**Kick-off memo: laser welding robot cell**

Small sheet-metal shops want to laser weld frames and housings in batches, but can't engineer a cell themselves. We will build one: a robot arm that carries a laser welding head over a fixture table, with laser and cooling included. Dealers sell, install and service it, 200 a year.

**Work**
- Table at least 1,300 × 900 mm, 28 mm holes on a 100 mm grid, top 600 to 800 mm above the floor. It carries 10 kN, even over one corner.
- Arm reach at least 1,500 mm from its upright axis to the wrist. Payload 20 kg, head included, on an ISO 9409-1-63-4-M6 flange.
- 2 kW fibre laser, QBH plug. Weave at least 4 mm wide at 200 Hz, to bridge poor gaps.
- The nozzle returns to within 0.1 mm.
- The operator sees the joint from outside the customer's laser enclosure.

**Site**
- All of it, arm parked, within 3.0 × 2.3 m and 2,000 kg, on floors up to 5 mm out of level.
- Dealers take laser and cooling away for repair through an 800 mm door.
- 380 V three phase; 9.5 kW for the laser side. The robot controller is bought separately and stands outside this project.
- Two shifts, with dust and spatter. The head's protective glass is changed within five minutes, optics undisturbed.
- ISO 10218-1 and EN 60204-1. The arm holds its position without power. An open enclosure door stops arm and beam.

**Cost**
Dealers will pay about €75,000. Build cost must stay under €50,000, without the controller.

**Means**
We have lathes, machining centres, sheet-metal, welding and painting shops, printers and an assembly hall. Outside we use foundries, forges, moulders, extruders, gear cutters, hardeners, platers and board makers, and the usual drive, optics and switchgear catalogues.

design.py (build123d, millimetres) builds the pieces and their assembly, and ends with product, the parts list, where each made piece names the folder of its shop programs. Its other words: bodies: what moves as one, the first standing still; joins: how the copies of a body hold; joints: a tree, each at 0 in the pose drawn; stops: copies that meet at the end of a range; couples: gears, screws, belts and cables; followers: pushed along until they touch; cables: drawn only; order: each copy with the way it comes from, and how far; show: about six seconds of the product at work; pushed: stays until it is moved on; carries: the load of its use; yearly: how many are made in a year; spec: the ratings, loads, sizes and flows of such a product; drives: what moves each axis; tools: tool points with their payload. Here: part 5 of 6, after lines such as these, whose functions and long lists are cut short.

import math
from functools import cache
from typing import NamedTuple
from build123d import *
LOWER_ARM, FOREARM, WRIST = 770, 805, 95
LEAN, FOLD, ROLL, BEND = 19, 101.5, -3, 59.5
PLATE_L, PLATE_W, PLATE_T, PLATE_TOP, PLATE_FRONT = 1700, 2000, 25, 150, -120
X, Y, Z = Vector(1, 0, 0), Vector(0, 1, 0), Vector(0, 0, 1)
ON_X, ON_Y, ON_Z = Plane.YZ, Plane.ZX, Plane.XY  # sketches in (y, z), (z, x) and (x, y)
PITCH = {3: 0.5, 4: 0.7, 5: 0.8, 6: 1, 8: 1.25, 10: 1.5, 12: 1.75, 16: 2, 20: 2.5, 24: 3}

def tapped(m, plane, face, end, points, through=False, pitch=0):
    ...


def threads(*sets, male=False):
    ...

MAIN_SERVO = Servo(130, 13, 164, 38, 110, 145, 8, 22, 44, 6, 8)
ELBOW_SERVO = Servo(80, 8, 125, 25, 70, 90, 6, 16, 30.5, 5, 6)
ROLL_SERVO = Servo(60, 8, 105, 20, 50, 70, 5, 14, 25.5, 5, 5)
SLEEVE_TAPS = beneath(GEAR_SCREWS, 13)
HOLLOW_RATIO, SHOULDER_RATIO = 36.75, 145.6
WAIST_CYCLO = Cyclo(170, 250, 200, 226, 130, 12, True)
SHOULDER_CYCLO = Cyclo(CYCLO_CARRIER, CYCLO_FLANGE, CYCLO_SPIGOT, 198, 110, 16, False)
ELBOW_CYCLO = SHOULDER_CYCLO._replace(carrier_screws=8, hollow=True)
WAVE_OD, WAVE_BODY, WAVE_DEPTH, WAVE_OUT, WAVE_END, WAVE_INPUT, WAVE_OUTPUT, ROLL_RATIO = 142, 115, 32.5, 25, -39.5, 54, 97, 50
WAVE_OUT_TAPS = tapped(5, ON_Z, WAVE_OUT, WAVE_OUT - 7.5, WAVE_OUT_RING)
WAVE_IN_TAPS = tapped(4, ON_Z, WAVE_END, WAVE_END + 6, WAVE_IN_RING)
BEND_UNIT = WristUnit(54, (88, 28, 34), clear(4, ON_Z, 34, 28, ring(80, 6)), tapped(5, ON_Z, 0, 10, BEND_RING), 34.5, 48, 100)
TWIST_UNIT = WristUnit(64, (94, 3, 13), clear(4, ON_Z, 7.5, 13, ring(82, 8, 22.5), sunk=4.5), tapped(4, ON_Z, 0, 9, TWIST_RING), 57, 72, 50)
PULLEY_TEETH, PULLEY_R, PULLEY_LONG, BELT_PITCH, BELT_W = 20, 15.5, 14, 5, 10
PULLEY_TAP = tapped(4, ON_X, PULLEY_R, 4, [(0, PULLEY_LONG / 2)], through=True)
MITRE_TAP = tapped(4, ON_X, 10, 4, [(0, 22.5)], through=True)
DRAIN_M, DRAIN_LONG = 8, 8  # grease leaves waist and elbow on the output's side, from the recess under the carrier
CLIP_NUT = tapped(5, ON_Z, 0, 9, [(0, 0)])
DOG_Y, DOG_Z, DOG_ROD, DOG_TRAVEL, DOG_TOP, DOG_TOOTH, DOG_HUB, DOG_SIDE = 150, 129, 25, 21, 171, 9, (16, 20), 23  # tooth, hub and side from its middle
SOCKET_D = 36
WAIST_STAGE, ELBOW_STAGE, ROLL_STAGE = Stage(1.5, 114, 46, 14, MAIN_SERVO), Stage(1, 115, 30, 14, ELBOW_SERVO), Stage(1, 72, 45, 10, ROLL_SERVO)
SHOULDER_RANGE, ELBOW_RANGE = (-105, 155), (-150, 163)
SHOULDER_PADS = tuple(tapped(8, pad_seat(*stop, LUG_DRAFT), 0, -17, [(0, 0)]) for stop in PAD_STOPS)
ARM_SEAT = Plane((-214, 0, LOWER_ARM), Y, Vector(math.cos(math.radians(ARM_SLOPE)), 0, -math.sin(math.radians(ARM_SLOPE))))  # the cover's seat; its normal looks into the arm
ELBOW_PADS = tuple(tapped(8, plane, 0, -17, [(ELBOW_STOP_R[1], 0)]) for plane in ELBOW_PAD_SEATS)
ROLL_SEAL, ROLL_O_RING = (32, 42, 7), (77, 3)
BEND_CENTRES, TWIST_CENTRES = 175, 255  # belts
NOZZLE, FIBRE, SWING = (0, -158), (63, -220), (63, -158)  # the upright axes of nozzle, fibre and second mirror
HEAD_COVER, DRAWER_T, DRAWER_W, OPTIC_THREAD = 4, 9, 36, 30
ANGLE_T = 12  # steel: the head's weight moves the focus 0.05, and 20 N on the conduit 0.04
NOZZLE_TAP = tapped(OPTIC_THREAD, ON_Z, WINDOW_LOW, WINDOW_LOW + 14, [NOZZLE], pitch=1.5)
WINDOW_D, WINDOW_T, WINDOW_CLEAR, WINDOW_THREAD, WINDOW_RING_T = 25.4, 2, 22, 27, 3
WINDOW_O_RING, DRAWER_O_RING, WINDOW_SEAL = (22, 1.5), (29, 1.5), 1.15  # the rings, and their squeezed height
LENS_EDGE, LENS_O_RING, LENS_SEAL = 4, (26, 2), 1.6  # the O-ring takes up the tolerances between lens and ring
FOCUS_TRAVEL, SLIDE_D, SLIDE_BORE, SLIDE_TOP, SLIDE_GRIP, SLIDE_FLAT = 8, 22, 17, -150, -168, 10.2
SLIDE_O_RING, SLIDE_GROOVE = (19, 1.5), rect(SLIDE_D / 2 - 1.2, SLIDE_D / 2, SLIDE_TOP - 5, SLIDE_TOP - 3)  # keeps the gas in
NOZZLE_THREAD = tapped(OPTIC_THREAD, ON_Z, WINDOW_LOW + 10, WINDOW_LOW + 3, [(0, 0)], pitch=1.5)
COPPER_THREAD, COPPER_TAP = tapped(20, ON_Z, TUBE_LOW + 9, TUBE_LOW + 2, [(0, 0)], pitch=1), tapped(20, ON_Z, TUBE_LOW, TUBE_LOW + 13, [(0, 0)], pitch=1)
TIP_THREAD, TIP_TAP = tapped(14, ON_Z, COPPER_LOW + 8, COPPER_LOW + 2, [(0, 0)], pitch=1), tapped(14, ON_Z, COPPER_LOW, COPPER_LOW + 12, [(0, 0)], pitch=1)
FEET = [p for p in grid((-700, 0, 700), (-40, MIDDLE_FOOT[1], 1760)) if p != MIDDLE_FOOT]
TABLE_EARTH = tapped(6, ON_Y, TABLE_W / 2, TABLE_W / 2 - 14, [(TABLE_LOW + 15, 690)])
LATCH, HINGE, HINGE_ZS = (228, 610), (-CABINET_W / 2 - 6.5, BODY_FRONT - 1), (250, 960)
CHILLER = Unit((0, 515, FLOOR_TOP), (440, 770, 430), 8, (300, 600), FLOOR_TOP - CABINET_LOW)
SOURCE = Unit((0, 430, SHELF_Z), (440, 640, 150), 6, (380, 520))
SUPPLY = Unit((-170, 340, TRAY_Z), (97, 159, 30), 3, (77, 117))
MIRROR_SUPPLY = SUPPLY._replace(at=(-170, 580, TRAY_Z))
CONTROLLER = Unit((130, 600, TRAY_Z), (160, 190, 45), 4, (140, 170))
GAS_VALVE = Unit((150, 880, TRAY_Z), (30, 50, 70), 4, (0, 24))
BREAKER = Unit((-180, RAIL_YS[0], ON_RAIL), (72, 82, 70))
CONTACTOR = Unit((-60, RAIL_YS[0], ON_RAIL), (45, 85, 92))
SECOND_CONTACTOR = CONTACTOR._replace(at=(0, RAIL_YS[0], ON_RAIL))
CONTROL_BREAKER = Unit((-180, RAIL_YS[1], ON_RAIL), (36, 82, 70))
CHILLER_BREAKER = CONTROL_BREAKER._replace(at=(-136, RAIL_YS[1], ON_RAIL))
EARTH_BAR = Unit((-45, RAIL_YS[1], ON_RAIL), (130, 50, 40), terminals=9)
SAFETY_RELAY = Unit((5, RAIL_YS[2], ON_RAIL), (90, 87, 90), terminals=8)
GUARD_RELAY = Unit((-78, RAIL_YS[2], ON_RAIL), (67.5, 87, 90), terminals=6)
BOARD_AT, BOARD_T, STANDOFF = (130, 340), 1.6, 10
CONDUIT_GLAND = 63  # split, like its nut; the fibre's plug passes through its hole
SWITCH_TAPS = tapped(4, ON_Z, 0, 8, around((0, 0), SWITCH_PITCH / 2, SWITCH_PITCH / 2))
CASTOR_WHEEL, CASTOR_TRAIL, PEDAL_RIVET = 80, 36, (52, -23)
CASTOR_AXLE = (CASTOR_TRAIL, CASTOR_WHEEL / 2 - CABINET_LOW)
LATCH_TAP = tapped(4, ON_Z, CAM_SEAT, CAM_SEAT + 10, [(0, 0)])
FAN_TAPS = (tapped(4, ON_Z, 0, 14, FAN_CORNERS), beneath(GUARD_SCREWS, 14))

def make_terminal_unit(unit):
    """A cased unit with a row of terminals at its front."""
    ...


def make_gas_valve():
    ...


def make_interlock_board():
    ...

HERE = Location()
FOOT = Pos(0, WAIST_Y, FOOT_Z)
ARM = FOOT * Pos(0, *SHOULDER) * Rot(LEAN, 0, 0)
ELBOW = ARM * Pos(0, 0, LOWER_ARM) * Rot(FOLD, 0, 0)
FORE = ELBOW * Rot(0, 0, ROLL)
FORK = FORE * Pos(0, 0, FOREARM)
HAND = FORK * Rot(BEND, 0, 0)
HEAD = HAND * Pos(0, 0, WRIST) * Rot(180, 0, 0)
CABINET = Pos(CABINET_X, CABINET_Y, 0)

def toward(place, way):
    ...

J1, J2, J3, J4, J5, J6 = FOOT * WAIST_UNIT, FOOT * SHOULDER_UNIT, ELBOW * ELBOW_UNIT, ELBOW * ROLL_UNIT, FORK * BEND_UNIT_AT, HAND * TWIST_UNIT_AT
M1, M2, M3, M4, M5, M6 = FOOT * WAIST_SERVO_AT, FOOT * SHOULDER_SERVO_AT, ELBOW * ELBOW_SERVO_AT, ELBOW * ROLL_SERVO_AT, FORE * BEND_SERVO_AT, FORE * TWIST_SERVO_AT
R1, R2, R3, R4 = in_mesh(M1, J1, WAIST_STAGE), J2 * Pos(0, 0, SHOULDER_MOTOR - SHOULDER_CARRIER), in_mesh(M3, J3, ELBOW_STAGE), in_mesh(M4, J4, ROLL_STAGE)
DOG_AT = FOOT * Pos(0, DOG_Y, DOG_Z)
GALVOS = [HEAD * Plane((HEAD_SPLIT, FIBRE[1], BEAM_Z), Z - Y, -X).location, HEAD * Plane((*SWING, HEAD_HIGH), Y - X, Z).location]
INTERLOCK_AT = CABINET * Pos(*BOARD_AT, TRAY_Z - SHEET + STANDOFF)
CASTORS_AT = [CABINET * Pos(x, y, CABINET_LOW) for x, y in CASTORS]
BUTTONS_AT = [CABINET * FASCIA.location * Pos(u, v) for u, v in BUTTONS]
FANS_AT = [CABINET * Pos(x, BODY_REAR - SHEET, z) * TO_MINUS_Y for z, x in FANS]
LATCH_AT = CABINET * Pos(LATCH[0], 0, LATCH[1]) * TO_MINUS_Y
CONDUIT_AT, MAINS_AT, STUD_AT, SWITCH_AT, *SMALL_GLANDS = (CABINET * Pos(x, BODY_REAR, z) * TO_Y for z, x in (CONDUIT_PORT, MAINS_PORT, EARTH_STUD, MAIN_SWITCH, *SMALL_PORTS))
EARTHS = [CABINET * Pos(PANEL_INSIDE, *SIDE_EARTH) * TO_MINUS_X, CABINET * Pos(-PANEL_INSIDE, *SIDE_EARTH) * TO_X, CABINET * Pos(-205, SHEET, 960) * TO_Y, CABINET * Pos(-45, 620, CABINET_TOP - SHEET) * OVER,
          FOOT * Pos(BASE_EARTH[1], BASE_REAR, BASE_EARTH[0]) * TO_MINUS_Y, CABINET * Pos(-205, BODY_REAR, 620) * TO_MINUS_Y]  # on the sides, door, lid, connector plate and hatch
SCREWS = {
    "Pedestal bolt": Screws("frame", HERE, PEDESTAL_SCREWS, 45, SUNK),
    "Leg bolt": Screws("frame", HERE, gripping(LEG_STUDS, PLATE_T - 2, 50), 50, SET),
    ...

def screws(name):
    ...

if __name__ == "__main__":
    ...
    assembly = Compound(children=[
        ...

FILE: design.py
        CABINET * Pos(SUPPLY.at) * make_terminal_unit(SUPPLY),  # Control supply-1
        CABINET * Pos(MIRROR_SUPPLY.at) * make_terminal_unit(MIRROR_SUPPLY),  # Mirror supply-1
        CABINET * Pos(BREAKER.at) * make_terminal_unit(BREAKER),  # Circuit breaker-1
        CABINET * Pos(CONTROL_BREAKER.at) * make_terminal_unit(CONTROL_BREAKER),  # Control breaker-1
        CABINET * Pos(CHILLER_BREAKER.at) * make_terminal_unit(CHILLER_BREAKER),  # Chiller breaker-1
        CABINET * Pos(EARTH_BAR.at) * make_terminal_unit(EARTH_BAR),  # Earth bar-1
        *[CABINET * Pos(unit.at) * make_terminal_unit(CONTACTOR) for unit in (CONTACTOR, SECOND_CONTACTOR)],  # Contactor
        CABINET * Pos(SAFETY_RELAY.at) * make_terminal_unit(SAFETY_RELAY),  # Safety relay-1
        CABINET * Pos(GUARD_RELAY.at) * make_terminal_unit(GUARD_RELAY),  # Guard relay-1
        CABINET * Pos(CONTROLLER.at) * make_terminal_unit(CONTROLLER),  # Wobble controller-1
        CABINET * Pos(GAS_VALVE.at) * make_gas_valve(),  # Gas valve-1
        INTERLOCK_AT * make_interlock_board(),  # Interlock board-1
        *screws("Pedestal bolt"),  # Pedestal bolt
        *screws("Leg bolt"),  # Leg bolt
        *screws("Table bolt"),  # Table bolt
        *screws("Base bolt"),  # Base bolt
        *screws("Connector plate screw"),  # Connector plate screw
        *screws("Battery board screw"),  # Battery board screw
        *screws("Waist flange screw"),  # Waist flange screw
        *screws("Waist carrier screw"),  # Waist carrier screw
        *screws("Waist case screw"),  # Waist case screw
        *screws("Waist gear screw"),  # Waist gear screw
        *screws("Waist pinion screw"),  # Waist pinion screw
        *screws("Waist motor screw"),  # Waist motor screw
        *screws("Waist stop screw"),  # Waist stop screw
        *screws("Stay screw"),  # Stay screw
        *screws("Stay ring screw"),  # Stay ring screw
        *screws("Shoulder case screw"),  # Shoulder case screw
        *screws("Shoulder input screw"),  # Shoulder input screw
        *screws("Shoulder motor screw"),  # Shoulder motor screw
        *screws("Shoulder carrier screw"),  # Shoulder carrier screw
        *screws("Duct screw"),  # Duct screw
        *screws("Earth screw"),  # Earth screw
        *screws("Duct cover screw"),  # Duct cover screw
        *screws("Arm cover screw"),  # Arm cover screw
        *screws("Elbow carrier screw"),  # Elbow carrier screw
        *screws("Elbow case screw"),  # Elbow case screw
        *screws("Elbow gear screw"),  # Elbow gear screw
        *screws("Elbow pinion screw"),  # Elbow pinion screw
        *screws("Elbow motor screw"),  # Elbow motor screw
        *screws("Elbow cover screw"),  # Elbow cover screw
        *screws("Elbow cover long screw"),  # Elbow cover long screw
        *screws("Roll bracket screw"),  # Roll bracket screw
        *screws("Roll motor screw"),  # Roll motor screw
        *screws("Roll pinion screw"),  # Roll pinion screw
        *screws("Roll gear screw"),  # Roll gear screw
        *screws("Roll case screw"),  # Roll case screw
        *screws("Roll flange screw"),  # Roll flange screw
        *screws("Forearm screw"),  # Forearm screw
        *screws("Bend case screw"),  # Bend case screw
        *screws("Bend output screw"),  # Bend output screw
        *screws("Sleeve screw"),  # Sleeve screw
        *screws("Twist case screw"),  # Twist case screw
        *screws("Tool flange screw"),  # Tool flange screw
        *screws("Bend motor screw"),  # Bend motor screw
        *screws("Twist motor screw"),  # Twist motor screw
        *screws("Bend plate screw"),  # Bend plate screw
        *screws("Twist plate screw"),  # Twist plate screw
        *screws("Bend pulley set screw"),  # Bend pulley set screw
        *screws("Bend motor set screw"),  # Bend motor set screw
        *screws("Twist pulley set screw"),  # Twist pulley set screw
        *screws("Twist motor set screw"),  # Twist motor set screw
        *screws("Cross mitre set screw"),  # Cross mitre set screw
        *screws("Twist mitre set screw"),  # Twist mitre set screw
        *screws("Right cover screw"),  # Right cover screw
        *screws("Left cover screw"),  # Left cover screw
        *screws("Post screw"),  # Post screw
        *screws("Cap screw"),  # Cap screw
        *screws("Stay cap screw"),  # Stay cap screw
        *screws("Ring screw"),  # Ring screw
        *screws("Bracket screw"),  # Bracket screw
        *screws("Head screw"),  # Head screw
        *screws("Splitter screw"),  # Splitter screw
        *screws("Block screw"),  # Block screw
        *screws("Focus set screw"),  # Focus set screw
        *screws("Mirror cover screw"),  # Mirror cover screw
        *screws("Collimator screw"),  # Collimator screw
        *screws("Camera adapter screw"),  # Camera adapter screw
        *screws("Focus block screw"),  # Focus block screw
        *screws("Drawer screw"),  # Drawer screw
        *screws("First galvo set screw"),  # First galvo set screw
        *screws("Second galvo set screw"),  # Second galvo set screw
        *screws("Castor screw"),  # Castor screw
        *screws("Right panel screw"),  # Right panel screw
        *screws("Left panel screw"),  # Left panel screw
        *screws("Chiller screw"),  # Chiller screw
        *screws("Source screw"),  # Source screw
        *screws("Supply screw"),  # Supply screw
        *screws("Unit screw"),  # Unit screw
        *screws("Rail screw"),  # Rail screw
        *screws("Mounting plate screw"),  # Mounting plate screw
        *screws("Hatch screw"),  # Hatch screw
        *screws("Base earth screw"),  # Base earth screw
        *screws("Bond screw"),  # Bond screw
        *screws("Table earth screw"),  # Table earth screw
        *screws("Interlock board screw"),  # Interlock board screw
        *screws("Fan screw"),  # Fan screw
        *screws("Guard screw"),  # Guard screw
        *screws("Lid screw"),  # Lid screw
        *screws("Cam screw"),  # Cam screw
        *screws("Dog guide screw"),  # Dog guide screw
        *screws("Box screw"),  # Box screw
        *screws("Waist clip screw"),  # Waist clip screw
        *screws("Duct clip screw"),  # Duct clip screw
        *screws("Arm clip screw"),  # Arm clip screw
        *screws("Elbow clip screw"),  # Elbow clip screw
        *screws("Wrist clip screw"),  # Wrist clip screw
        *screws("Arm earth screw"),  # Arm earth screw
        *screws("Hub cover screw"),  # Hub cover screw
        *screws("Port screw"),  # Port screw
        *screws("Mount screw"),  # Mount screw
        *screws("Main switch screw"),  # Main switch screw
    ])


# ---------------------------------------------------------------- the product
def every(name, last, first=1):
    return [f"{name}-{k}" for k in range(first, last + 1)]


def named(*names):
    """Copies: a bare name stands for its only copy, or for a whole set of screws."""
    return [copy for n in names for copy in (n if isinstance(n, list) else every(n, len(SCREWS[n].holes.at)) if n in SCREWS else [n if n[-1].isdigit() or n[0] == "@" else n + "-1"])]


def numbers(v):
    return [round(c, 5) for c in v]


def point(place, *at):
    return numbers((place * Pos(*(at or (0, 0, 0)))).position)


def made(material, finish, *names):
    return {n: {"folder": n.lower().replace(" ", "_"), "material": material, "finish": finish} for n in names}


def unit(bought, material, finish, parts):
    """A bought unit: each part's name with its grams and threads."""
    return {n: {"bought": bought, "material": material, "finish": finish, "grams": g, **({"threads": sum(t, [])} if t else {})} for n, (g, *t) in parts.items()}


def outside(d, pitch, top, end):
    return threads(tapped(d, ON_Z, top, end, [(0, 0)], pitch=pitch), male=True)


def inside(d, pitch, top, end=0):
    return threads(tapped(d, ON_Z, top, end, [(0, 0)], pitch=pitch))


WHITE, GREY, DARK, STEEL, ANODISED, AMBER = "#f2f0e6 paint", "#5c5c5e paint", "#3b3b3c paint", "blackened steel", "aluminium", "#dcd0a8 plastic"
pieces = {
    **made("mild steel S235", GREY, "Base plate", "Foot pad", "Leg tube", "Leg plug", "Pedestal foot", "Pedestal face", "Pedestal side", "Pedestal top"),
    **made("structural steel S355", STEEL, "Clamp ring"),
    **made("cast iron", WHITE, "Base", "Turret"),
    # The foundry treats the A356 castings to T6 before they are milled
    **made("aluminium A356", WHITE, "Cable duct", "Lower arm", "Arm cover", "Elbow housing", "Elbow cover", "Forearm", "Side cover", "Wrist body"),
    **made("mild steel S235", WHITE, "Connector plate", "Post foot", "Conduit post", "Conduit guide", "Head bracket"),
    **made("structural steel S355", WHITE, "Conduit stay"),
    **made("alloy steel 42CrMo4", WHITE, "Waist stop"),
    **made("alloy steel 42CrMo4", STEEL, "Waist dog"),
    **made("alloy steel 42CrMo4", "zinc steel", "Dog guide"),
    **made("aluminium 6063-T6", "aluminium", "Crush cup"),
    **made("steel C45", WHITE, "Waist flange", "Roll flange"),
    **made("steel C45", STEEL, "Cable tube", "Roll tube", "Wrist sleeve", "Cross shaft", "Tool spigot"),
    **made("steel C45", "nickel", "Tool flange"),
    **made("alloy steel 42CrMo4", "steel", "Waist gear", "Waist pinion", "Elbow gear", "Elbow pinion", "Roll gear", "Roll pinion"),
    **made("mild steel S235", "zinc steel", "Motor plate"),
    **made("rubber NBR", "black rubber", "Side gasket"),
    **made("aluminium 5052-H32", WHITE, "Duct cover", "Hub cover"),
    **{f"{where} conduit {half}": {"folder": f"conduit_{half}", "material": "aluminium 5052-H32", "finish": f} for half in ("ring", "cap") for where, f in (("Front", WHITE), ("Rear", GREY))},
    **made("aluminium 6061-T6", ANODISED, "Roll motor bracket", "Roll gear case", "Splitter block", "Splitter cover", "Splitter holder", "Mirror block", "Mirror cover", "Collimator block", "Lens ring", "Camera adapter", "Focus block",
           "Window block", "Window drawer", "Nozzle tube", "Nozzle sleeve"),
    **made("copper", "copper", "Nozzle"),
    **made("stainless steel 303", "stainless steel", "Nozzle tip"),
    **made("mild steel S235", DARK, "Cabinet floor"),
    **made("steel DC01", DARK, "Cabinet wall", "Door frame", "Rear wall", "Rear hatch", "Fascia", "Air duct", "Source shelf", "Electrics tray", "Tray guard", "Lid", "Door"),
    **made("galvanised steel DX51D", "zinc steel", "Mounting plate"),
    **made("steel DC01", "white paint", "Side panel"),
    **made("mild steel S235", "white paint", "Panel rim", "Panel post", "Panel hook"),
    **made("FR4", "green", "Battery board", "Interlock board"),
    **unit("AC servo motor 130 mm, 2 kW, 9.5 N m, 5000 rpm at most, 400 V, with brake, absolute encoder, key and oil seal", "steel", "black paint", {"Main servo": (7600,), "Main servo rotor": (2400, threads(MAIN_SERVO.end_hole()))}),
    **unit("AC servo motor 80 mm, 1 kW, 3.2 N m, 6000 rpm at most, 400 V, with brake, absolute encoder, key and oil seal", "steel", "black paint", {"Elbow servo": (2900,), "Elbow servo rotor": (800, threads(ELBOW_SERVO.end_hole()))}),
    **unit("AC servo motor 60 mm, 400 W, 1.27 N m, 6000 rpm at most, 400 V, with brake, absolute encoder, key and oil seal", "steel", "black paint", {"Roll servo": (1350,), "Roll servo rotor": (350, threads(ROLL_SERVO.end_hole()))}),
    **unit("AC servo motor 60 mm, 200 W, 0.64 N m, 6000 rpm at most, 400 V, with brake, absolute encoder, key and oil seal", "steel", "black paint", {"Wrist servo": (1050,), "Wrist servo rotor": (250,)}),
    **unit("hollow cycloidal reducer, size 100, 36.75:1, 980 N m, with angular contact bearings for 2450 N m and lip seal", "steel", WHITE,
           {"Waist reducer case": (9300,), "Waist reducer carrier": (9500, threads(WAIST_CYCLO.taps())), "Waist reducer input": (650, threads(SLEEVE_TAPS))}),
    **unit("hollow cycloidal reducer, size 50, 36.75:1, 490 N m, with angular contact bearings and lip seal", "steel", STEEL,
           {"Hollow reducer case": (7000,), "Hollow reducer carrier": (6900, threads(ELBOW_CYCLO.taps())), "Hollow reducer input": (650, threads(SLEEVE_TAPS))}),
    **unit("cycloidal reducer, size 125, 145.6:1, 1225 N m, with angular contact bearings and lip seal", "steel", STEEL,
           {"Shoulder reducer case": (6400,), "Shoulder reducer carrier": (7400, threads(SHOULDER_CYCLO.taps())), "Shoulder reducer input": (250,)}),
    **unit("hollow strain wave reducer, size 32, 50:1, 76 N m, with crossed roller bearing", "steel", STEEL,
           {"Roll reducer case": (3060,), "Roll reducer output": (900, threads(WAVE_OUT_TAPS)), "Roll reducer input": (400, threads(WAVE_IN_TAPS))}),
    **unit("strain wave reducer, size 20, 100:1, 52 N m, input shaft, with crossed roller bearing", "steel", STEEL, {"Bend reducer case": (660,), "Bend reducer output": (240, threads(BEND_UNIT.taps)), "Bend reducer input": (125,)}),
    **unit("strain wave reducer, size 20, 50:1, 33 N m, input shaft, with crossed roller bearing", "steel", STEEL, {"Twist reducer case": (660,), "Twist reducer output": (340, threads(TWIST_UNIT.taps)), "Twist reducer input": (140,)}),
    **unit("timing pulley T5, 20 teeth, for a 10 mm belt, bore 10 with keyway", "aluminium", "aluminium", {"Pulley": (24, threads(PULLEY_TAP))}),
    **unit("timing pulley T5, 20 teeth, for a 10 mm belt, bore 11 with keyway", "aluminium", "aluminium", {"Motor pulley": (23, threads(PULLEY_TAP))}),
    **unit("parallel key DIN 6885 A 3 x 3 x 10", "steel", "steel", {"Shaft key": (0.7,)}),
    **unit("diamond locating pin 10 x 24, straight, shank p6, hardened and ground", "steel", "steel", {"Base diamond pin": (11,)}),
    **unit("diamond locating pin 6 x 14, straight, shank p6, hardened and ground", "steel", "steel", {"Bracket diamond pin": (2.4,), "Head diamond pin": (2.4,)}),
    **unit("diamond locating pin 5 x 12, straight, shank p6, hardened and ground", "steel", "steel", {"Case diamond pin": (1.4,)}),
    **unit("diamond locating pin 4 x 12, straight, shank p6, hardened and ground", "steel", "steel", {"Block diamond pin": (0.9,)}),
    **{n: {"bought": f"timing belt T5, 10 wide, {2 * c + PULLEY_TEETH * BELT_PITCH} long", "material": "rubber", "finish": "black rubber", "grams": g} for n, c, g in (("Bend belt", BEND_CENTRES, 11), ("Twist belt", TWIST_CENTRES, 15))},
    **unit("mitre gear, module 1.5, 20 teeth, bore 10 with keyway, hardened and lapped", "steel", STEEL, {"Mitre gear": (42, threads(MITRE_TAP))}),
    **unit("ball bearing 6813-2RS C3, 65 x 85 x 10", "steel", "steel", {"Wrist bearing outer": (80,), "Wrist bearing inner": (50,)}),
    **unit("ball bearing 6900-2RS C3, 10 x 22 x 6", "steel", "steel", {"Cross bearing outer": (6,), "Cross bearing inner": (4,)}),
    **unit("rotary shaft seal 48 x 62 x 8, type A, nbr", "rubber NBR", "black rubber", {"Shaft seal": (16,)}),
    **unit("rotary shaft seal 32 x 42 x 7, type A, nbr", "rubber NBR", "black rubber", {"Roll seal": (7,)}),
    **unit("rotary shaft seal 10 x 19 x 7, type A, nbr", "rubber NBR", "black rubber", {"Cross seal": (2.5,)}),
    **unit("V-ring seal VA 90, nbr", "rubber NBR", "black rubber", {"Hub seal": (19,)}),
    **unit("cushioned P-clip 18 x 12, DIN 3016", "steel", "zinc steel", {"Harness clip": (11,)}),
    **unit("cushioned P-clip 22 x 12, DIN 3016", "steel", "zinc steel", {"Main harness clip": (12,)}),
    **unit("cushioned pipe clip 14 x 12 with nut M5", "steel", "zinc steel", {"Wrist harness clip": (11, threads(CLIP_NUT))}),
    **unit("spacer 5.3 x 12 x 30", "aluminium", "aluminium", {"Short spacer": (7.4,)}),
    **unit("spacer 5.3 x 12 x 60", "aluminium", "aluminium", {"Long spacer": (15,)}),
    **unit("rubber grommet for a 40 mm hole in 2 mm sheet, bore 22", "rubber", "black rubber", {"Guard grommet": (7,)}),
    **unit("welding table, system 28, 1500 x 1000 x 200, nitrided, flat to 0.1 mm/m, pitch to 0.05 mm", "steel", GREY, {"Fixture table": (466000, threads(TABLE_EARTH))}),
    **unit("screw plug M10 x 1 with sealing ring", "steel", WHITE, {name: (7, outside(10, 1, 0, -8)) for name in ("Grease plug", "Blanking plug")}),
    **unit("taper screw plug M8 x 1 with hexagon socket, DIN 906", "steel", "zinc steel", {"Drain plug": (2.5, outside(DRAIN_M, 1, 0, -DRAIN_LONG))}),
    **unit("slit rubber liner for a 40 mm conduit in a 46 mm clamp, 12 wide", "rubber", "black rubber", {"Conduit grommet": (8,)}),
    **unit("polyurethane buffer 40 x 40, stud M8", "TPU", AMBER, {"Shoulder pad": (70, outside(8, 1.25, 0, -12))}),
    **unit("polyurethane buffer 30 x 20, stud M8", "TPU", AMBER, {"Elbow pad": (28, outside(8, 1.25, 0, -12))}),
    **unit("polyurethane buffer ring 38 x 6 for a 25 mm rod", "TPU", AMBER, {"Dog buffer": (5,)}),
    **unit("rubber buffer 15 x 21, stud M4", "rubber", "black rubber", {"Door buffer": (6, outside(4, 0.7, 0, -6))}),
    **unit("square weld nut M8, DIN 928", "mild steel S235", DARK, {"Weld nut": (7, inside(8, 1.25, 6.5))}),
    **unit("weld stud M6 x 12, ISO 13918 PT, steel 4.8, copper plated", "mild steel S235", "copper", {"Weld stud": (2.3, outside(6, 1, 2, 12))}),
    **unit("toothed lock washer M6, DIN 6797 A", "steel", "zinc steel", {"Toothed washer": (0.3,)}),
    **unit("large washer M8, ISO 7094", "steel", "zinc steel", {"Waist pinion washer": (13,)}),
    **unit("large washer M6, ISO 7094", "steel", "zinc steel", {"Elbow pinion washer": (5.4,)}),
    **unit("large washer M5, ISO 7094", "steel", "zinc steel", {"Roll pinion washer": (3.6,)}),
    **unit("keyed circular panel socket M36, 42 poles, 16 A 500 V, coding A", "aluminium", "nickel", {"Socket": (95, outside(SOCKET_D, 1.5, -2, -22)), "Socket nut": (12, inside(SOCKET_D, 1.5, 6))}),
    **unit("keyed circular panel socket M36, 42 poles, 16 A 500 V, coding B", "aluminium", "nickel", {"Main socket": (95, outside(SOCKET_D, 1.5, -2, -22)), "Main socket nut": (12, inside(SOCKET_D, 1.5, 6))}),
    **unit("cable gland M32 x 1.5, insert for two cables", "PA6", "light grey plastic", {"Turret gland": (32, outside(32, 1.5, 0, -10))}),
    **unit("levelling foot M20 x 100, steel base 100, 2000 kg", "steel", "chrome", {"Levelling foot": (1300, outside(20, 2.5, PLATE_TOP - 3, 48))}),
    **unit("levelling foot M20 x 100 with hexagon socket 10 in its top, steel base 100, 2000 kg", "steel", "chrome", {"Middle foot": (1290, outside(20, 2.5, PLATE_TOP - 3, 48))}),
    **unit("QBH fibre socket, M30 x 1.5, with the fibre's water-cooled plug", "stainless steel", "chrome", {"Fibre socket": (330, outside(OPTIC_THREAD, 1.5, 0, -10))}),
    **unit("seam camera with 50 mm lens, 24 V 2 W, M30 x 1.5", "aluminium", "chrome", {"Camera": (170, outside(OPTIC_THREAD, 1.5, 0, -10))}),
    **unit("galvanometer scanner motor with mirror, 15 V 1.5 A, 300 Hz", "steel", "chrome", {"Galvanometer": (260,), "Galvanometer mirror": (25,)}),
    **unit("fused silica lens 30, f 100, coated for 1080 nm", "glass", "clear", {"Collimating lens": (8,)}),
    **unit("fused silica lens 30, f 200, coated for 1080 nm", "glass", "clear", {"Focus lens": (8,)}),
    **unit("fused silica window 25.4 x 2, coated for 1080 nm", "glass", "clear", {"Protective window": (2.2,)}),
    **unit("threaded retaining ring for optics, M27 x 1", "aluminium", "aluminium", {"Window ring": (1.5, outside(WINDOW_THREAD, 1, WINDOW_RING_T, 0))}),
    **unit("elliptical dichroic mirror 34, 45 degrees, 1080 nm", "glass", "clear", {"Beam splitter": (6,)}),
    **unit("push-in fitting M5, 6 mm tube, straight, 10 bar", "brass", "nickel", {"Hose fitting": (11, outside(5, 0.8, 0, -4))}),
    **unit("gooseneck work lamp, LED 24 V 5 W, stud M10 x 1", "aluminium", WHITE, {"Work lamp": (390, outside(10, 1, 0, -ANGLE_T))}),
    **unit("teardrop weld-on hinge 13 x 80", "mild steel S235", DARK, {"Hinge pin": (50,), "Hinge cup": (30,)}),
    **unit("flush quarter-turn latch, barrel 19 x 24, cam 32", "zinc", "chrome", {"Latch housing": (85, outside(19, 1, -1, -20)), "Latch lever": (45, threads(LATCH_TAP)), "Latch nut": (5, inside(19, 1, 4)), "Latch cam": (16,)}),
    **unit("apparatus castor, swivel, wheel 80 x 30 nylon, plate 100 x 85, 120 kg", "steel", "zinc steel", {"Castor plate": (295,), "Castor fork": (256,)}),
    **unit("apparatus castor, swivel, wheel 80 x 30 nylon, plate 100 x 85, 120 kg", "PA6", "#dcdcdc plastic", {"Castor wheel": (101,)}),
    **unit("apparatus castor, swivel, braked, wheel 80 x 30 nylon, plate 100 x 85, 120 kg", "steel", "zinc steel", {"Brake castor plate": (295,), "Brake castor fork": (306,), "Brake castor pedal": (51,)}),
    **unit("apparatus castor, swivel, braked, wheel 80 x 30 nylon, plate 100 x 85, 120 kg", "PA6", "#dcdcdc plastic", {"Brake castor wheel": (101,)}),
    **unit("panel key switch 22 mm, 2 positions, 1 NO, 3 A 240 V", "zinc", "chrome", {"Key switch": (35, outside(22, 1.5, -1, -14)), "Key switch lock": (24,)}),
    **unit("mushroom push button 22 mm, 1 NO, 3 A 240 V, lit 24 V", "zinc", "chrome", {"Start button": (40, outside(22, 1.5, -1, -14))}),
    **unit("mushroom push button 22 mm, 1 NO, 3 A 240 V, lit 24 V", "PC", "#8fe02a plastic", {"Start button cap": (9,)}),
    **unit("push button 22 mm, raised, latching, 1 NO, 3 A 240 V, lit 24 V", "zinc", "chrome", {"Push button": (40, outside(22, 1.5, -1, -14))}),
    **unit("push button 22 mm, raised, latching, 1 NO, 3 A 240 V, lit 24 V", "PC", "#8fe02a plastic", {"Push button cap": (5,)}),
    **unit("push button 22 mm, raised, momentary, 2 NO, 3 A 240 V, lit 24 V", "zinc", "chrome", {"Reset button": (40, outside(22, 1.5, -1, -14))}),
    **unit("push button 22 mm, raised, momentary, 2 NO, 3 A 240 V, lit 24 V", "PC", "#8fe02a plastic", {"Reset button cap": (5,)}),
    **unit("one-piece metal emergency stop button 22 mm, latching, 2 NC, 3 A 240 V", "zinc", "chrome", {"Emergency stop": (42, outside(22, 1.5, -1, -14))}),
    **unit("one-piece metal emergency stop button 22 mm, latching, 2 NC, 3 A 240 V", "PA6", "red plastic", {"Emergency stop head": (14,)}),
    **unit("ring nut M22 x 1.5", "PA6", "grey plastic", {"Button nut": (3, inside(22, 1.5, 5))}),
    **unit("axial fan 120 x 120 x 38, 24 V 7 W, 185 m3/h", "PBT-GF30", "black plastic", {"Fan frame": (180, threads(*FAN_TAPS)), "Fan rotor": (124,)}),
    **unit("wire finger guard for a 120 mm fan", "steel", "chrome", {"Fan guard": (34,)}),
    **unit("split conduit gland M63 x 1.5 with split lock nut, for a 40 mm conduit", "PA6", "black plastic", {"Conduit gland": (190, outside(CONDUIT_GLAND, 1.5, 0, -12)), "Conduit gland nut": (12, inside(CONDUIT_GLAND, 1.5, 7))}),
    **unit("cable gland M32 x 1.5", "PA6", "black plastic", {"Mains gland": (32, outside(32, 1.5, 0, -10)), "Mains gland nut": (4, inside(32, 1.5, 6))}),
    **unit("cable gland M20 x 1.5", "PA6", "black plastic", {"Small gland": (11, outside(20, 1.5, 0, -10)), "Small gland nut": (2, inside(20, 1.5, 5))}),
    **unit("rack water chiller for a 2 kW fibre laser, two loops, 230 V 2.8 kW, with flow switch", "steel", "light grey paint", {"Chiller": (52000, threads(CHILLER.taps()))}),
    **unit("fibre laser source 2 kW, 1080 nm, 380 V 6.5 kW, water cooled, QBH fibre with a monitoring wire that cuts the beam when it breaks", "steel", "light grey paint", {"Laser source": (38000, threads(SOURCE.taps()))}),
    **unit("cased power supply 230 V to 24 V, 150 W", "aluminium", "aluminium", {"Control supply": (480, threads(SUPPLY.taps()))}),
    **unit("cased power supply 230 V to +-15 V, 90 W", "aluminium", "aluminium", {"Mirror supply": (480, threads(SUPPLY.taps()))}),
    **unit("top-hat rail TS 35 x 7.5, EN 60715, 290 long", "steel", "zinc steel", {"Mounting rail": (105,)}),
    **unit("circuit breaker, 4 poles, 25 A 400 V, clips on a 35 mm rail", "PA6", "light grey plastic", {"Circuit breaker": (460,)}),
    **unit("circuit breaker, 2 poles, 6 A 230 V, clips on a 35 mm rail", "PA6", "light grey plastic", {"Control breaker": (230,)}),
    **unit("circuit breaker, 2 poles, 20 A 230 V, curve D, clips on a 35 mm rail", "PA6", "light grey plastic", {"Chiller breaker": (230,)}),
    **unit("earth terminal block for nine wires to 6 mm2, clips on a 35 mm rail and bonds it", "brass", "brass", {"Earth bar": (240,)}),
    **unit("contactor, 3 poles, 25 A 400 V, coil 24 V 5 W, with NC mirror contact, clips on a 35 mm rail", "PA6", "grey plastic", {"Contactor": (520,)}),
    **unit("safety relay, two channels, PL e, 24 V 5 W, monitored reset and feedback, 6 NO guided contacts 6 A, clips on a 35 mm rail", "PA6", "yellow plastic", {"Safety relay": (550,)}),
    **unit("safety relay for guard doors, two channels, PL e, 24 V 5 W, monitored reset, 5 NO guided contacts 6 A, clips on a 35 mm rail", "PA6", "yellow plastic", {"Guard relay": (450,)}),
    **unit("lockable main switch, 4 poles, 32 A 400 V, shrouded terminals", "PA6", "yellow plastic", {"Main switch": (240, threads(SWITCH_TAPS))}),
    **unit("lockable main switch, 4 poles, 32 A 400 V, shrouded terminals", "PA6", "red plastic", {"Main switch handle": (35,)}),
    **unit("wobble controller with two galvanometer drivers and an output for the camera's picture, 24 V and +-15 V 3 A", "aluminium", "black paint", {"Wobble controller": (900, threads(CONTROLLER.taps()))}),
    **unit("solenoid valve 2/2, 6 mm tube, 24 V 5 W, closed at rest", "brass", "brass", {"Gas valve": (240, threads(GAS_VALVE.taps()))}),
    **{n: {"bought": b} for n, b in (("Foot nut", "ISO4035 M20"), ("Base washer", "ISO7089 M16"), ("Standoff", f"STANDOFF M3x{STANDOFF}"), ("Clinch nut", "CLINCH M5"), ("Tool dowel", "ISO2338 6x14"), ("Earth stud", "STUD M6x16"),
                                     ("Earth nut", "ISO4032 M6"), ("Stud nut", "ISO4032 M6"), ("Lid pin", "STUD M5x12"), ("Buffer nut", "CLINCH M4"),
                                     ("Base dowel", "ISO2338 10x24"), ("Bracket dowel", "ISO2338 6x14"), ("Head dowel", "ISO2338 6x14"), ("Block dowel", "ISO2338 4x12"), ("Focus dowel", "ISO2338 4x32"))},
    **{n: {"bought": f"ORING {bore}x{cord}"} for n, (bore, cord) in (("Reducer O-ring", SHOULDER_CYCLO.o_ring()), ("Waist O-ring", WAIST_CYCLO.o_ring()), ("Roll O-ring", ROLL_O_RING),
                                                                    ("Lens O-ring", LENS_O_RING), ("Window O-ring", WINDOW_O_RING), ("Drawer O-ring", DRAWER_O_RING), ("Sleeve O-ring", SLIDE_O_RING),
                                                                    ("Waist carrier O-ring", WAIST_CYCLO.face_ring()), ("Elbow carrier O-ring", ELBOW_CYCLO.face_ring()))},
    **{n: {"bought": f"{s.standard} M{s.holes.screw}x{s.length}", "finish": "zinc steel"} for n, s in SCREWS.items()},
    **unit("countersunk socket screw M16 x 45, class 10.9", "steel", STEEL, {"Pedestal bolt": (87, outside(16, PITCH[16], -10, -45))}),
}
pieces["Window block"]["threads"] = threads(NOZZLE_TAP)
pieces["Nozzle tube"]["threads"] = threads(NOZZLE_THREAD, male=True)
pieces["Nozzle sleeve"]["threads"] = threads(COPPER_TAP)
pieces["Nozzle"]["threads"] = threads(COPPER_THREAD, male=True) + threads(TIP_TAP)
pieces["Nozzle tip"]["threads"] = threads(TIP_THREAD, male=True)

BUTTON_CAPS = {"start": "Start button cap", "laser": "Push button cap-1", "gas": "Push button cap-2", "reset": "Reset button cap", "stop": "Emergency stop head"}
WHEELS = [(kind, k) for k in (1, 2) for kind in ("Castor", "Brake castor")]

bodies = {
    "frame": named("Base plate"),  # the cabinet stands free on its braked castors, and is counted with the frame
    "turret": named("Turret", "Waist reducer case", "Shaft seal-1", every("Main servo", 2), "Waist stop", "Conduit stay", "Turret gland", every("Grease plug", 3), "Shoulder reducer case", "Cable duct", "Duct cover", every("Shoulder pad", 2), "Toothed washer-8",
                    "Waist O-ring", "Reducer O-ring-1", "Hub seal", "Harness clip-2", "Rear conduit ring-2", "Rear conduit cap-2", "Conduit grommet-3"),
    "lower arm": named("Lower arm", "Arm cover", "Shoulder reducer carrier", "Hollow reducer carrier", "Cable tube-2", every("Clamp ring", 2), "Hub cover", "Harness clip-3", "Toothed washer-9", "Elbow carrier O-ring", "Drain plug-2"),
    "elbow": named("Elbow housing", "Elbow cover", every("Elbow pad", 2), "Blanking plug-2", every("Grease plug", 6, 4), "Hollow reducer case", "Reducer O-ring-2", "Shaft seal-2", "Elbow servo", "Roll motor bracket", "Roll servo", "Roll reducer case",
                   "Roll gear case", "Roll seal", "Roll O-ring", "Bracket dowel", "Bracket diamond pin", "Case diamond pin", "Harness clip-4", "Long spacer", "Post foot", "Conduit post", "Conduit guide", "Front conduit ring", "Rear conduit ring-1",
                   "Front conduit cap", "Rear conduit cap-1", every("Conduit grommet", 2)),
    "forearm": named("Forearm", "Roll reducer output", "Roll flange", "Roll tube", every("Wrist servo", 2), every("Motor plate", 2), "Bend belt", "Twist belt", every("Side gasket", 2), every("Side cover", 2), "Bend reducer case", "Wrist bearing outer",
                     "Wrist harness clip"),
    "wrist": named("Wrist body", "Bend reducer output", "Wrist sleeve", "Wrist bearing inner", every("Cross bearing outer", 2), "Twist reducer case", "Cross seal", every("Grease plug", 8, 7)),
    "flange": named("Tool flange", "Twist reducer output", "Tool dowel", "Head bracket", "Work lamp", "Splitter block", "Splitter cover", "Splitter holder", "Beam splitter", "Mirror block", "Mirror cover", every("Galvanometer", 2),
                    "Collimator block", "Fibre socket", "Collimating lens", "Focus lens", every("Lens ring", 2), "Camera adapter", "Camera", "Focus block", "Window block", "Window drawer", "Protective window",
                    every("Lens O-ring", 2), "Window O-ring", "Window ring", "Drawer O-ring", "Tool spigot", "Head dowel", "Head diamond pin", every("Block dowel", 2), every("Block diamond pin", 3),
                    every("Focus dowel", 2), every("Hose fitting", 5), "Nozzle tube"),
    "nozzle": named("Nozzle sleeve", "Sleeve O-ring", "Nozzle", "Nozzle tip"),
    "waist input": named("Waist reducer input", "Waist gear"),
    "waist rotor": named("Main servo rotor-1", "Waist pinion", "Waist pinion washer"),
    "shoulder rotor": named("Main servo rotor-2", "Shoulder reducer input"),
    "elbow input": named("Hollow reducer input", "Elbow gear"),
    "elbow rotor": named("Elbow servo rotor", "Elbow pinion", "Elbow pinion washer"),
    "roll input": named("Roll reducer input", "Roll gear"),
    "roll rotor": named("Roll servo rotor", "Roll pinion", "Roll pinion washer"),
    "bend input": named("Bend reducer input", "Pulley-1"),
    "bend rotor": named("Wrist servo rotor-1", "Motor pulley-1"),
    "twist input": named("Twist reducer input", "Mitre gear-2"),
    "cross shaft": named("Cross shaft", "Mitre gear-1", "Pulley-2", every("Cross bearing inner", 2), every("Shaft key", 2)),
    "twist rotor": named("Wrist servo rotor-2", "Motor pulley-2"),
    "first mirror": named("Galvanometer mirror-1"),
    "second mirror": named("Galvanometer mirror-2"),
    "door": named("Door", every("Hinge cup", 2), "Latch housing", "Latch nut", "Weld stud-3", "Toothed washer-3", "Stud nut-3"),
    "latch": named("Latch lever", "Latch cam"),
    "key": named("Key switch lock"),
    "main switch": named("Main switch handle"),
    "waist dog": named("Waist dog"),
    **{button: named(cap) for button, cap in BUTTON_CAPS.items()},
    **{f"{body} {n}": named(f"{kind} {part}-{k}") for n, (kind, k) in enumerate(WHEELS, 1) for body, part in (("castor", "fork"), ("wheel", "wheel"))},
    **{f"{body} {k}": named(f"{piece}-{k}") for body, piece in (("pedal", "Brake castor pedal"), ("fan", "Fan rotor")) for k in (1, 2)},
}
for name, s in SCREWS.items():
    bodies[s.body] += named(name)


def hinge(name, on, moves, place, way=Z, span=None, **more):
    return {"name": name, "type": "hinge", "on": on, "moves": moves, "at": point(place), "axis": numbers(toward(place, way)), **({"range": list(span)} if span else {}), **more}


def rotor(name, on, place, way=Z):
    return hinge(name, on, name, place, way)


WOBBLE, TRIM = 0.36, 1  # degrees of a mirror each way: 5 mm of seam at the focus, and the controller's offset that centres the beam in the tip
# The ranges are the arm's own. In the cell the controller also keeps arm and head off the table, the cabinet and each other, and within the conduit's slack
joints = [
    hinge("waist", "frame", "turret", FOOT, Z, (-180, 180)),
    hinge("shoulder", "turret", "lower arm", ARM, X, [a - LEAN for a in SHOULDER_RANGE]),
    hinge("elbow", "lower arm", "elbow", ELBOW, X, [a - FOLD for a in ELBOW_RANGE]),
    hinge("roll", "elbow", "forearm", FORE, Z, (-270 - ROLL, 270 - ROLL)),
    hinge("bend", "forearm", "wrist", HAND, X, (-145 - BEND, 145 - BEND)),
    hinge("twist", "wrist", "flange", HAND * Pos(0, 0, WRIST), Z, (-360, 360)),
    rotor("waist input", "turret", J1), rotor("waist rotor", "turret", M1), rotor("shoulder rotor", "turret", M2),
    rotor("elbow input", "elbow", J3), rotor("elbow rotor", "elbow", M3), rotor("roll input", "elbow", J4), rotor("roll rotor", "elbow", M4, -Z),
    rotor("bend input", "forearm", J5), rotor("bend rotor", "forearm", M5, -Z),
    rotor("twist input", "wrist", HAND), rotor("cross shaft", "wrist", HAND, -X), rotor("twist rotor", "forearm", M6, -Z),
    hinge("first mirror", "flange", "first mirror", GALVOS[0], Z, (-WOBBLE - TRIM, WOBBLE + TRIM)), hinge("second mirror", "flange", "second mirror", GALVOS[1], Z, (-WOBBLE - TRIM, WOBBLE + TRIM)),
    hinge("door", "frame", "door", CABINET * Pos(*HINGE, HINGE_ZS[0]), -Z, (0, 120), after={"latch": 90}, holds_by="hand", lifts_off=True),
    hinge("latch", "door", "latch", LATCH_AT, Z, (0, 90), holds_by=named("Latch cam", "Door frame")),
    hinge("key", "frame", "key", BUTTONS_AT[0], Z, (-90, 0)),
    hinge("main switch", "frame", "main switch", SWITCH_AT, Z, (0, 90)),
    {**hinge("waist dog", "frame", "waist dog", DOG_AT, X, (-DOG_TRAVEL, DOG_TRAVEL)), "type": "slide"},
    {**hinge("focus", "flange", "nozzle", HEAD * Pos(*NOZZLE, SLIDE_GRIP), Z, (-FOCUS_TRAVEL, FOCUS_TRAVEL), holds_by=named("Focus set screw", "Nozzle sleeve")), "type": "slide"},
    *({**hinge(button, "frame", button, place, -Z, (0, 4)), "type": "slide"} for button, place in zip(BUTTON_CAPS, BUTTONS_AT[1:])),
    *(j for k, p in enumerate(CASTORS_AT, 1) for j in (rotor(f"castor {k}", "frame", p), rotor(f"wheel {k}", f"castor {k}", p * Pos(0, *CASTOR_AXLE), X))),
    *(hinge(f"pedal {k}", f"castor {2 * k}", f"pedal {k}", p * Pos(0, *PEDAL_RIVET), -X, (0, 15)) for k, p in enumerate(CASTORS_AT[1::2], 1)),
    *(rotor(f"fan {k}", "frame", p) for k, p in enumerate(FANS_AT, 1)),
]


def geared(follows, drive, ratio, *between, **more):
    return {"follows": follows, "drive": drive, **({"ratio": ratio} if ratio else {}), "between": named(*between), **more}


couples = [
    geared("waist input", "waist", HOLLOW_RATIO, "Waist reducer input", "Waist reducer carrier", unit=True),
    geared("waist rotor", "waist input", -WAIST_STAGE.wheel / WAIST_STAGE.pinion, "Waist pinion", "Waist gear"),
    geared("shoulder rotor", "shoulder", SHOULDER_RATIO, "Shoulder reducer input", "Shoulder reducer carrier", unit=True),
    geared("elbow input", "elbow", HOLLOW_RATIO, "Hollow reducer input", "Hollow reducer carrier", unit=True),
    geared("elbow rotor", "elbow input", -ELBOW_STAGE.wheel / ELBOW_STAGE.pinion, "Elbow pinion", "Elbow gear"),
    geared("roll input", "roll", -ROLL_RATIO, "Roll reducer input", "Roll reducer output", unit=True),
    geared("roll rotor", "roll input", -ROLL_STAGE.wheel / ROLL_STAGE.pinion, "Roll pinion", "Roll gear"),
    geared("bend input", "bend", -BEND_UNIT.ratio, "Bend reducer input", "Bend reducer output", unit=True),
    geared("bend rotor", "bend input", None, "Motor pulley-1", "Pulley-1", belt="Bend belt-1"),
    geared("twist input", "twist", -TWIST_UNIT.ratio, "Twist reducer input", "Twist reducer output", unit=True),
    geared("cross shaft", "twist input", -1, "Mitre gear-1", "Mitre gear-2"),
    geared("twist rotor", "cross shaft", None, "Motor pulley-2", "Pulley-2", belt="Twist belt-1"),  # bending turns this pulley too
]


def drive(joint, case, turning, rated, peak, speed, brake=True, **more):
    return {"joint": joint, "by": named(case, turning), "rated": rated, "peak": peak, "speed": speed, "brake": brake, **more}


# Rated torque: the motor's, times the ratio, times 0.8 (cycloidal) or 0.7 to 0.75 (strain wave), or the reducer's rating where that is less.
drives = [
    drive("waist", "Main servo-1", "Main servo rotor-1", 690, 2000, 190),
    drive("shoulder", "Main servo-2", "Main servo rotor-2", 1100, 3060, 205),
    drive("elbow", "Elbow servo", "Elbow servo rotor", 360, 1070, 210),
    drive("roll", "Roll servo", "Roll servo rotor", 70, 210, 400),
    drive("bend", "Wrist servo-1", "Wrist servo rotor-1", 47, 107, 360),
    drive("twist", "Wrist servo-2", "Wrist servo rotor-2", 24, 70, 610, **{"with": "bend"}),
    drive("first mirror", "Galvanometer-1", "Galvanometer mirror-1", 0.02, 0.1, 1200, False),
    drive("second mirror", "Galvanometer-2", "Galvanometer mirror-2", 0.02, 0.1, 1200, False),
]


def joined(how, to, *names):
    return [[copy, *named(to), how] for copy in named(*names)]


SWITCHGEAR = (named("Circuit breaker", every("Contactor", 2)), named("Control breaker", "Chiller breaker", "Earth bar"), named("Safety relay", "Guard relay"))
joins = [
    # MIG fillets on the frame; stitch, spot and stud welds on the cabinet
    *(j for k in range(1, 5) for j in joined("weld", f"Leg tube-{k}", f"Leg plug-{k}", f"Leg plug-{k + 4}")),
    *(j for end in ("Pedestal foot", "Pedestal top") for j in joined("weld", end, every("Pedestal face", 2), every("Pedestal side", 2))),
    *joined("weld", "Conduit post", "Post foot", "Conduit guide"), *joined("weld", "Base plate", "Foot pad"),
    *(j for k in (1, 2) for j in joined("weld", f"Cabinet wall-{k}", "Cabinet floor", "Door frame", "Rear wall", "Fascia", "Source shelf", "Electrics tray", "Tray guard")),
    *joined("weld", "Cabinet wall-2", every("Hinge pin", 2)), *joined("weld", "Door", every("Hinge cup", 2)),
    *joined("weld", "Air duct", "Cabinet floor", "Rear wall"), *joined("weld", "Cabinet floor", every("Weld nut", 16)),
    *(j for k in (1, 2) for j in joined("weld", f"Side panel-{k}", f"Panel rim-{k}", every("Panel post", 2 * k, 2 * k - 1), every("Panel hook", 4 * k, 4 * k - 3))),
    *(j for k, sheet in enumerate(("Side panel-1", "Side panel-2", "Door", "Lid", "Connector plate", "Rear hatch"), 1) for j in joined("weld", sheet, f"Weld stud-{k}")),
    *joined("glue", "Waist flange", "Cable tube-1"), *joined("glue", "Lower arm", "Cable tube-2"), *joined("glue", "Roll flange", "Roll tube"),
    *joined("press", "Fascia", every("Lid pin", 2)), *joined("press", "Door frame", "Buffer nut"),
    *joined("press", "Turret", "Shaft seal-1"), *joined("press", "Elbow housing", "Shaft seal-2"),
    *joined("press", "Forearm", "Wrist bearing outer"), *joined("press", "Wrist sleeve", "Wrist bearing inner", every("Cross bearing outer", 2)), *joined("press", "Cross shaft", every("Cross bearing inner", 2)),
    *joined("press", "Dog guide", every("Dog buffer", 2)), *joined("press", "Roll gear case", "Roll seal", "Case diamond pin"), *joined("press", "Wrist sleeve", "Cross seal"), *joined("press", "Cable duct", "Hub seal"),
    *joined("press", "Tool flange", "Tool dowel"), *joined("press", "Pedestal top", "Base dowel", "Base diamond pin"), *joined("press", "Elbow housing", "Bracket dowel", "Bracket diamond pin"), *joined("press", "Head bracket", "Tool spigot"),
    *joined("press", "Mirror block", every("Block dowel", 2), every("Block diamond pin", 2)), *joined("press", "Splitter block", "Block diamond pin-3", "Head dowel", "Head diamond pin", every("Focus dowel", 2)),
    *joined("press", "Connector plate", every("Standoff", 4)), *joined("press", "Rear wall", every("Clinch nut", 8), "Earth stud"),
    *joined("press", "Electrics tray", every("Clinch nut", 14, 9)), *joined("press", "Mounting plate", every("Standoff", 8, 5), every("Clinch nut", 20, 15)),
    *(j for k, row in enumerate(SWITCHGEAR, 1) for j in joined("snap", f"Mounting rail-{k}", row)),
    *joined("glue", "Splitter holder", "Beam splitter"),
]


def put(*names, way=Z, of=HERE, travel=0):
    return {"put": named(*names), **({"from": numbers(toward(of, way)), "travel": travel} if travel else {})}


def screwed(name, travel=0):
    s = SCREWS[name]
    return put(name, way=s.holes.way, of=s.place, travel=travel or s.length + s.holes.screw + (s.holes.spot[1] if s.holes.spot else 0) + 8)


def singly(step):
    return [{**step, "put": [copy]} for copy in step["put"]]


def group(name, *steps):
    return {"group": name, "steps": list(steps)}


def with_pinion(name, servo, turning, place):
    return group(name.lower() + " motor", put(servo, turning), put(f"{name} pinion", way=-Z, of=place, travel=50), put(f"{name} pinion washer", way=-Z, of=place, travel=10), screwed(f"{name} pinion screw"))


def stretched(name):
    return {"put": named(name), "in_place": "opened"}


def earthed(k):
    return [put(f"{piece}-{k}", of=EARTHS[k - 1], travel=20) for piece in ("Weld stud", "Toothed washer", "Stud nut")]


def with_gear(name, reducer, o_ring, place):
    return group(name.lower() + " reducer", put(*(f"{reducer} {part}" for part in ("case", "carrier", "input"))), stretched(o_ring), put(f"{name} gear", of=place, travel=20), screwed(f"{name} gear screw"))


def with_pulley(name, k, place):
    return group(name.lower() + " motor", put(f"Wrist servo-{k}", f"Wrist servo rotor-{k}"), put(f"Motor plate-{k}", way=-Z, of=place, travel=30), screwed(f"{name} motor screw"),
                 put(f"Motor pulley-{k}", way=-Z, of=place, travel=25), screwed(f"{name} motor set screw"))


def white_side(k, way):
    return group(f"side {k}", put(f"Side panel-{k}"), put(f"Panel rim-{k}", way=way, travel=30), put(every("Panel post", 2 * k, 2 * k - 1), every("Panel hook", 4 * k, 4 * k - 3), way=way, travel=40), *earthed(k))


# Weldments are finished and coated before anything is screwed to them; the door is hung on pins that are already welded; and each endless belt is laid
# over the motor's pulley and slid on with the other pulley, then tensioned in the plate's slots. The order shows these as single steps
order = [
    *(group(f"leg {k}", put(f"Leg tube-{k}"), put(f"Leg plug-{k}", travel=40), put(f"Leg plug-{k + 4}", way=-Z, travel=40)) for k in range(1, 5)),
    group("pedestal", put("Pedestal foot"), put(every("Pedestal face", 2), travel=40), put(every("Pedestal side", 2), travel=400), put("Pedestal top", travel=40)),
    put("Base plate"), put("Foot pad", way=-Z, travel=30),
    *(group(f"foot {k}", put(f"Levelling foot-{k}"), put(f"Foot nut-{k}", travel=50)) for k in range(1, len(FEET) + 1)),
    *(put(f"@foot {k}", way=-Z, travel=30) for k in range(1, len(FEET) + 1)), put("Middle foot", way=-Z, travel=50), put(f"Foot nut-{len(FEET) + 1}", travel=35),
    put("@pedestal", travel=40), *singly(screwed("Pedestal bolt")),
    screwed("Leg bolt"), *(put(f"@leg {k}", travel=40) for k in range(1, 5)), put("Fixture table", travel=40), screwed("Table bolt", 240),

    with_gear("Waist", "Waist reducer", "Waist O-ring", J1),
    with_pinion("Waist", "Main servo-1", "Main servo rotor-1", R1),
    group("turret", put("Turret"), put("Shaft seal-1", way=-Z, travel=80), put("@waist reducer", way=-Z, travel=70), screwed("Waist case screw"), put("Waist stop", way=-Z, travel=30), screwed("Waist stop screw"),
          put("@waist motor", travel=70), screwed("Waist motor screw", 240), put("Grease plug-1", travel=30), put(every("Grease plug", 3, 2), way=X, travel=70), put("Turret gland", way=X, travel=40),
          *(put(f"Shoulder pad-{k}", way=tap.way, travel=20) for k, tap in enumerate(SHOULDER_PADS, 1))),
    group("waist flange", put("Waist flange"), put("Cable tube-1", way=-Z, travel=130), put("Drain plug-1", way=X, travel=20), put("Waist carrier O-ring", travel=110)),
    group("waist", put("Base"), put("Blanking plug-1", way=-Y, travel=30), screwed("Box screw"), put(every("Toothed washer", 11, 10), way=Y, travel=150), screwed("Base earth screw", 150),
          put("Waist dog", every("Crush cup", 2), travel=90), put(every("Dog buffer", 2), travel=90), put("Dog guide", way=X, travel=240), screwed("Dog guide screw", 60),
          put("@waist flange", travel=30), screwed("Waist flange screw"), put("@turret", travel=120), screwed("Waist carrier screw", 200),
          put(every("Short spacer", 2), way=-Z, travel=160), put("Harness clip-1", "Main harness clip", way=-Z, travel=140), screwed("Waist clip screw", 170)),
    put("Base dowel", "Base diamond pin", travel=30), put("@waist", travel=40), *singly(put(every("Base washer", 4), travel=60)), *singly(screwed("Base bolt")),
    put(every("Toothed washer", 14, 12), travel=20), screwed("Bond screw"), put("Toothed washer-15", way=Y, travel=20), screwed("Table earth screw"),
    group("shoulder reducer", put("Shoulder reducer case", "Shoulder reducer carrier"), stretched("Reducer O-ring-1")), put("@shoulder reducer", way=-X, travel=80), screwed("Shoulder case screw"),
    group("shoulder motor", put("Main servo-2", "Main servo rotor-2"), put("Shoulder reducer input", way=-X, travel=50), screwed("Shoulder input screw")),
    put("@shoulder motor", way=X, travel=220), screwed("Shoulder motor screw", 240),
    group("stay", put("Conduit stay"), put("Rear conduit ring-2", way=-X, travel=20), screwed("Stay ring screw"), put("Conduit grommet-3", way=-X, travel=60), put("Rear conduit cap-2", way=-X, travel=40), screwed("Stay cap screw")),
    put("@stay", way=Y, travel=80), screwed("Stay screw"),
    group("lower arm", put("Lower arm"), put("Cable tube-2", way=-X, travel=240), put("Harness clip-3", way=-X, travel=110), screwed("Arm clip screw", 110), put("Toothed washer-9", way=-X, travel=150), screwed("Arm earth screw", 160),
          put("Drain plug-2", way=Y, of=ARM, travel=20), put("Elbow carrier O-ring", way=X, travel=120)),
    put("@lower arm", way=-X, travel=80), put("Clamp ring-1", way=-X, travel=150), screwed("Shoulder carrier screw", 180), put("Hub cover", way=-X, travel=20), screwed("Hub cover screw"),
    group("duct", put("Cable duct"), put("Hub seal", way=X, travel=30), put("Toothed washer-8", way=-X, travel=25), screwed("Earth screw", 35), put("Harness clip-2", way=-X, travel=35), screwed("Duct clip screw", 35)),
    put("@duct", way=-X, travel=200), *singly(screwed("Duct screw")),

    with_gear("Elbow", "Hollow reducer", "Reducer O-ring-2", J3),
    with_pinion("Elbow", "Elbow servo", "Elbow servo rotor", R3),
    with_pinion("Roll", "Roll servo", "Roll servo rotor", R4),
    group("roll case", put("Roll gear case"), put("Roll seal", of=ELBOW, travel=35), put("Roll O-ring", of=ELBOW, travel=10), put(every("Grease plug", 6, 5), way=X, travel=20), put("Case diamond pin", way=-Z, of=ELBOW, travel=20)),
    group("roll drive", put("Roll motor bracket"), put("@roll case", of=ELBOW, travel=20), put("@roll motor", of=M4, travel=120), screwed("Roll motor screw", 150),
          put("Long spacer", way=-Z, of=ELBOW, travel=20), put("Harness clip-4", way=-Z, of=ELBOW, travel=90), screwed("Elbow clip screw")),
    group("roll reducer", put("Roll reducer case", "Roll reducer input", "Roll reducer output"), put("Roll gear", way=-Z, of=J4, travel=20), screwed("Roll gear screw")),
    group("roll flange", put("Roll flange"), put("Roll tube", of=FORE, travel=95)),
    group("elbow", put("Elbow housing"), put("Shaft seal-2", way=-X, travel=80), put("@elbow reducer", way=-X, travel=70), screwed("Elbow case screw"), put("Grease plug-4", "Bracket dowel", "Bracket diamond pin", way=X, travel=170),
          *(put(f"Elbow pad-{k}", way=tap.way, of=ELBOW, travel=20) for k, tap in enumerate(ELBOW_PADS, 1)),
          put("@roll drive", way=X, travel=160), screwed("Roll bracket screw", 170), put("@elbow motor", way=X, travel=190), screwed("Elbow motor screw", 180),
          put("@roll reducer", of=ELBOW, travel=85), screwed("Roll case screw"), put("@roll flange", of=ELBOW, travel=90), screwed("Roll flange screw"), put("Blanking plug-2", of=ELBOW, travel=30)),
    put("@elbow", way=X, travel=150), put("Clamp ring-2", way=-X, travel=120), screwed("Elbow carrier screw", 150),

    with_pulley("Bend", 1, M5), with_pulley("Twist", 2, M6),
    # The first bearing is pressed onto the bare shaft, then into the sleeve by its outer ring. The second goes in under a ram that bears on both rings, with the shaft's end on the anvil.
    group("shaft and bearing", put("Cross shaft"), put("Cross bearing outer-1", "Cross bearing inner-1", way=X, of=HAND, travel=60)),
    group("cross shaft", put("Wrist sleeve"), put("Cross seal", way=X, of=HAND, travel=25), put("Wrist bearing outer", "Wrist bearing inner", way=X, of=HAND, travel=45),
          put("@shaft and bearing", way=-X, of=HAND, travel=60), put("Cross bearing outer-2", "Cross bearing inner-2", way=X, of=HAND, travel=30),
          put(every("Shaft key", 2), of=FORK, travel=45), put("Mitre gear-1", way=X, of=HAND, travel=25), screwed("Cross mitre set screw")),
    group("twist reducer", put("Twist reducer case", "Twist reducer input", "Twist reducer output"), put("Mitre gear-2", way=-Z, of=HAND, travel=25), screwed("Twist mitre set screw")),
    group("forearm", put("Forearm"), {"put": named("Wrist harness clip"), "path": [numbers(toward(FORE, way)) for way in (X * -36, Z * -330)]}, screwed("Wrist clip screw"), screwed("Port screw"), screwed("Mount screw")),
    group("wrist", put("Wrist body"), put("Grease plug-7", way=Y, of=HAND, travel=30), put("Grease plug-8", way=-Y, of=HAND, travel=30)),
    put("@forearm", of=FORE, travel=30), *singly(screwed("Forearm screw")), put("@wrist", of=HAND, travel=140),
    put("Bend reducer case", "Bend reducer input", "Bend reducer output", way=X, of=HAND, travel=45), screwed("Bend case screw"), screwed("Bend output screw", 110),
    put("@cross shaft", way=-X, of=HAND, travel=65), screwed("Sleeve screw"), put("@twist reducer", of=HAND, travel=80), screwed("Twist case screw"),
    group("tool flange", put("Tool flange"), put("Tool dowel", of=HAND, travel=20)), put("@tool flange", of=HAND, travel=20), screwed("Tool flange screw"),
    put("Pulley-1", way=X, of=FORE, travel=25), screwed("Bend pulley set screw"), put("Pulley-2", way=-X, of=FORE, travel=25), screwed("Twist pulley set screw"),
    put("@bend motor", way=-Z, of=M5, travel=120), {"put": named("Bend belt"), "in_place": "wound"}, screwed("Bend plate screw"),
    put("@twist motor", way=-Z, of=M6, travel=120), {"put": named("Twist belt"), "in_place": "wound"}, screwed("Twist plate screw"),
    put("Side gasket-1", way=X, of=FORE, travel=35), put("Side cover-1", way=X, of=FORE, travel=35), screwed("Right cover screw"),
    put("Side gasket-2", way=-X, of=FORE, travel=35), put("Side cover-2", way=-X, of=FORE, travel=35), screwed("Left cover screw"),
    put("Elbow cover", way=X, travel=130), screwed("Elbow cover screw"), screwed("Elbow cover long screw"),
    put("Arm cover", way=-Z, of=ARM * ARM_SEAT.location, travel=40), screwed("Arm cover screw"), put("Duct cover", way=-X, travel=20), screwed("Duct cover screw"),
    group("connector plate", put("Connector plate"), *earthed(5), put(every("Standoff", 4), way=Y, travel=20), put("Socket", "Main socket", way=Y, travel=35), put("Socket nut", "Main socket nut", way=-Y, travel=25),
          put("Battery board", way=-Y, travel=20), screwed("Battery board screw")),
    put("@connector plate", way=Y, travel=50), screwed("Connector plate screw"),
    group("post", put("Post foot"), put("Conduit post", way=Y, of=ELBOW, travel=20), put("Conduit guide", way=Y, of=ELBOW, travel=20), put("Front conduit ring", "Rear conduit ring-1", way=-X, travel=70), screwed("Ring screw"),
          put(every("Conduit grommet", 2), way=-X, travel=60), put("Front conduit cap", "Rear conduit cap-1", way=-X, travel=40), screwed("Cap screw")),
    put("@post", way=Y, of=ELBOW, travel=30), screwed("Post screw"),

    group("holder", put("Splitter holder"), put("Beam splitter", way=X, of=HEAD, travel=50)),
    group("splitter", put("Splitter block"), put("Block diamond pin-3", way=-X, of=HEAD, travel=20), put("Head dowel", "Head diamond pin", way=Y, of=HEAD, travel=20), put(every("Focus dowel", 2), way=-Z, of=HEAD, travel=20),
          put("@holder", way=-X, of=HEAD, travel=60)),
    group("collimator", put("Collimator block"), put("Collimating lens", way=-Z, of=HEAD, travel=20), put("Lens O-ring-1", way=-Z, of=HEAD, travel=20), put("Lens ring-1", way=-Z, of=HEAD, travel=20), put("Fibre socket", of=HEAD, travel=20),
          put("Hose fitting-1", way=-Y, of=HEAD, travel=15), put("Hose fitting-2", way=-X, of=HEAD, travel=15)),
    group("focus", put("Focus block"), put("Focus lens", of=HEAD, travel=20), put("Lens O-ring-2", of=HEAD, travel=20), put("Lens ring-2", of=HEAD, travel=20)),
    group("drawer", put("Window drawer"), put("Protective window", of=HEAD, travel=10), put("Window O-ring", of=HEAD, travel=10), put("Window ring", of=HEAD, travel=10), put("Drawer O-ring", of=HEAD, travel=10)),
    group("nozzle", put("Nozzle sleeve"), stretched("Sleeve O-ring"), put("Nozzle", way=-Z, of=HEAD, travel=20), put("Nozzle tip", way=-Z, of=HEAD, travel=20)),
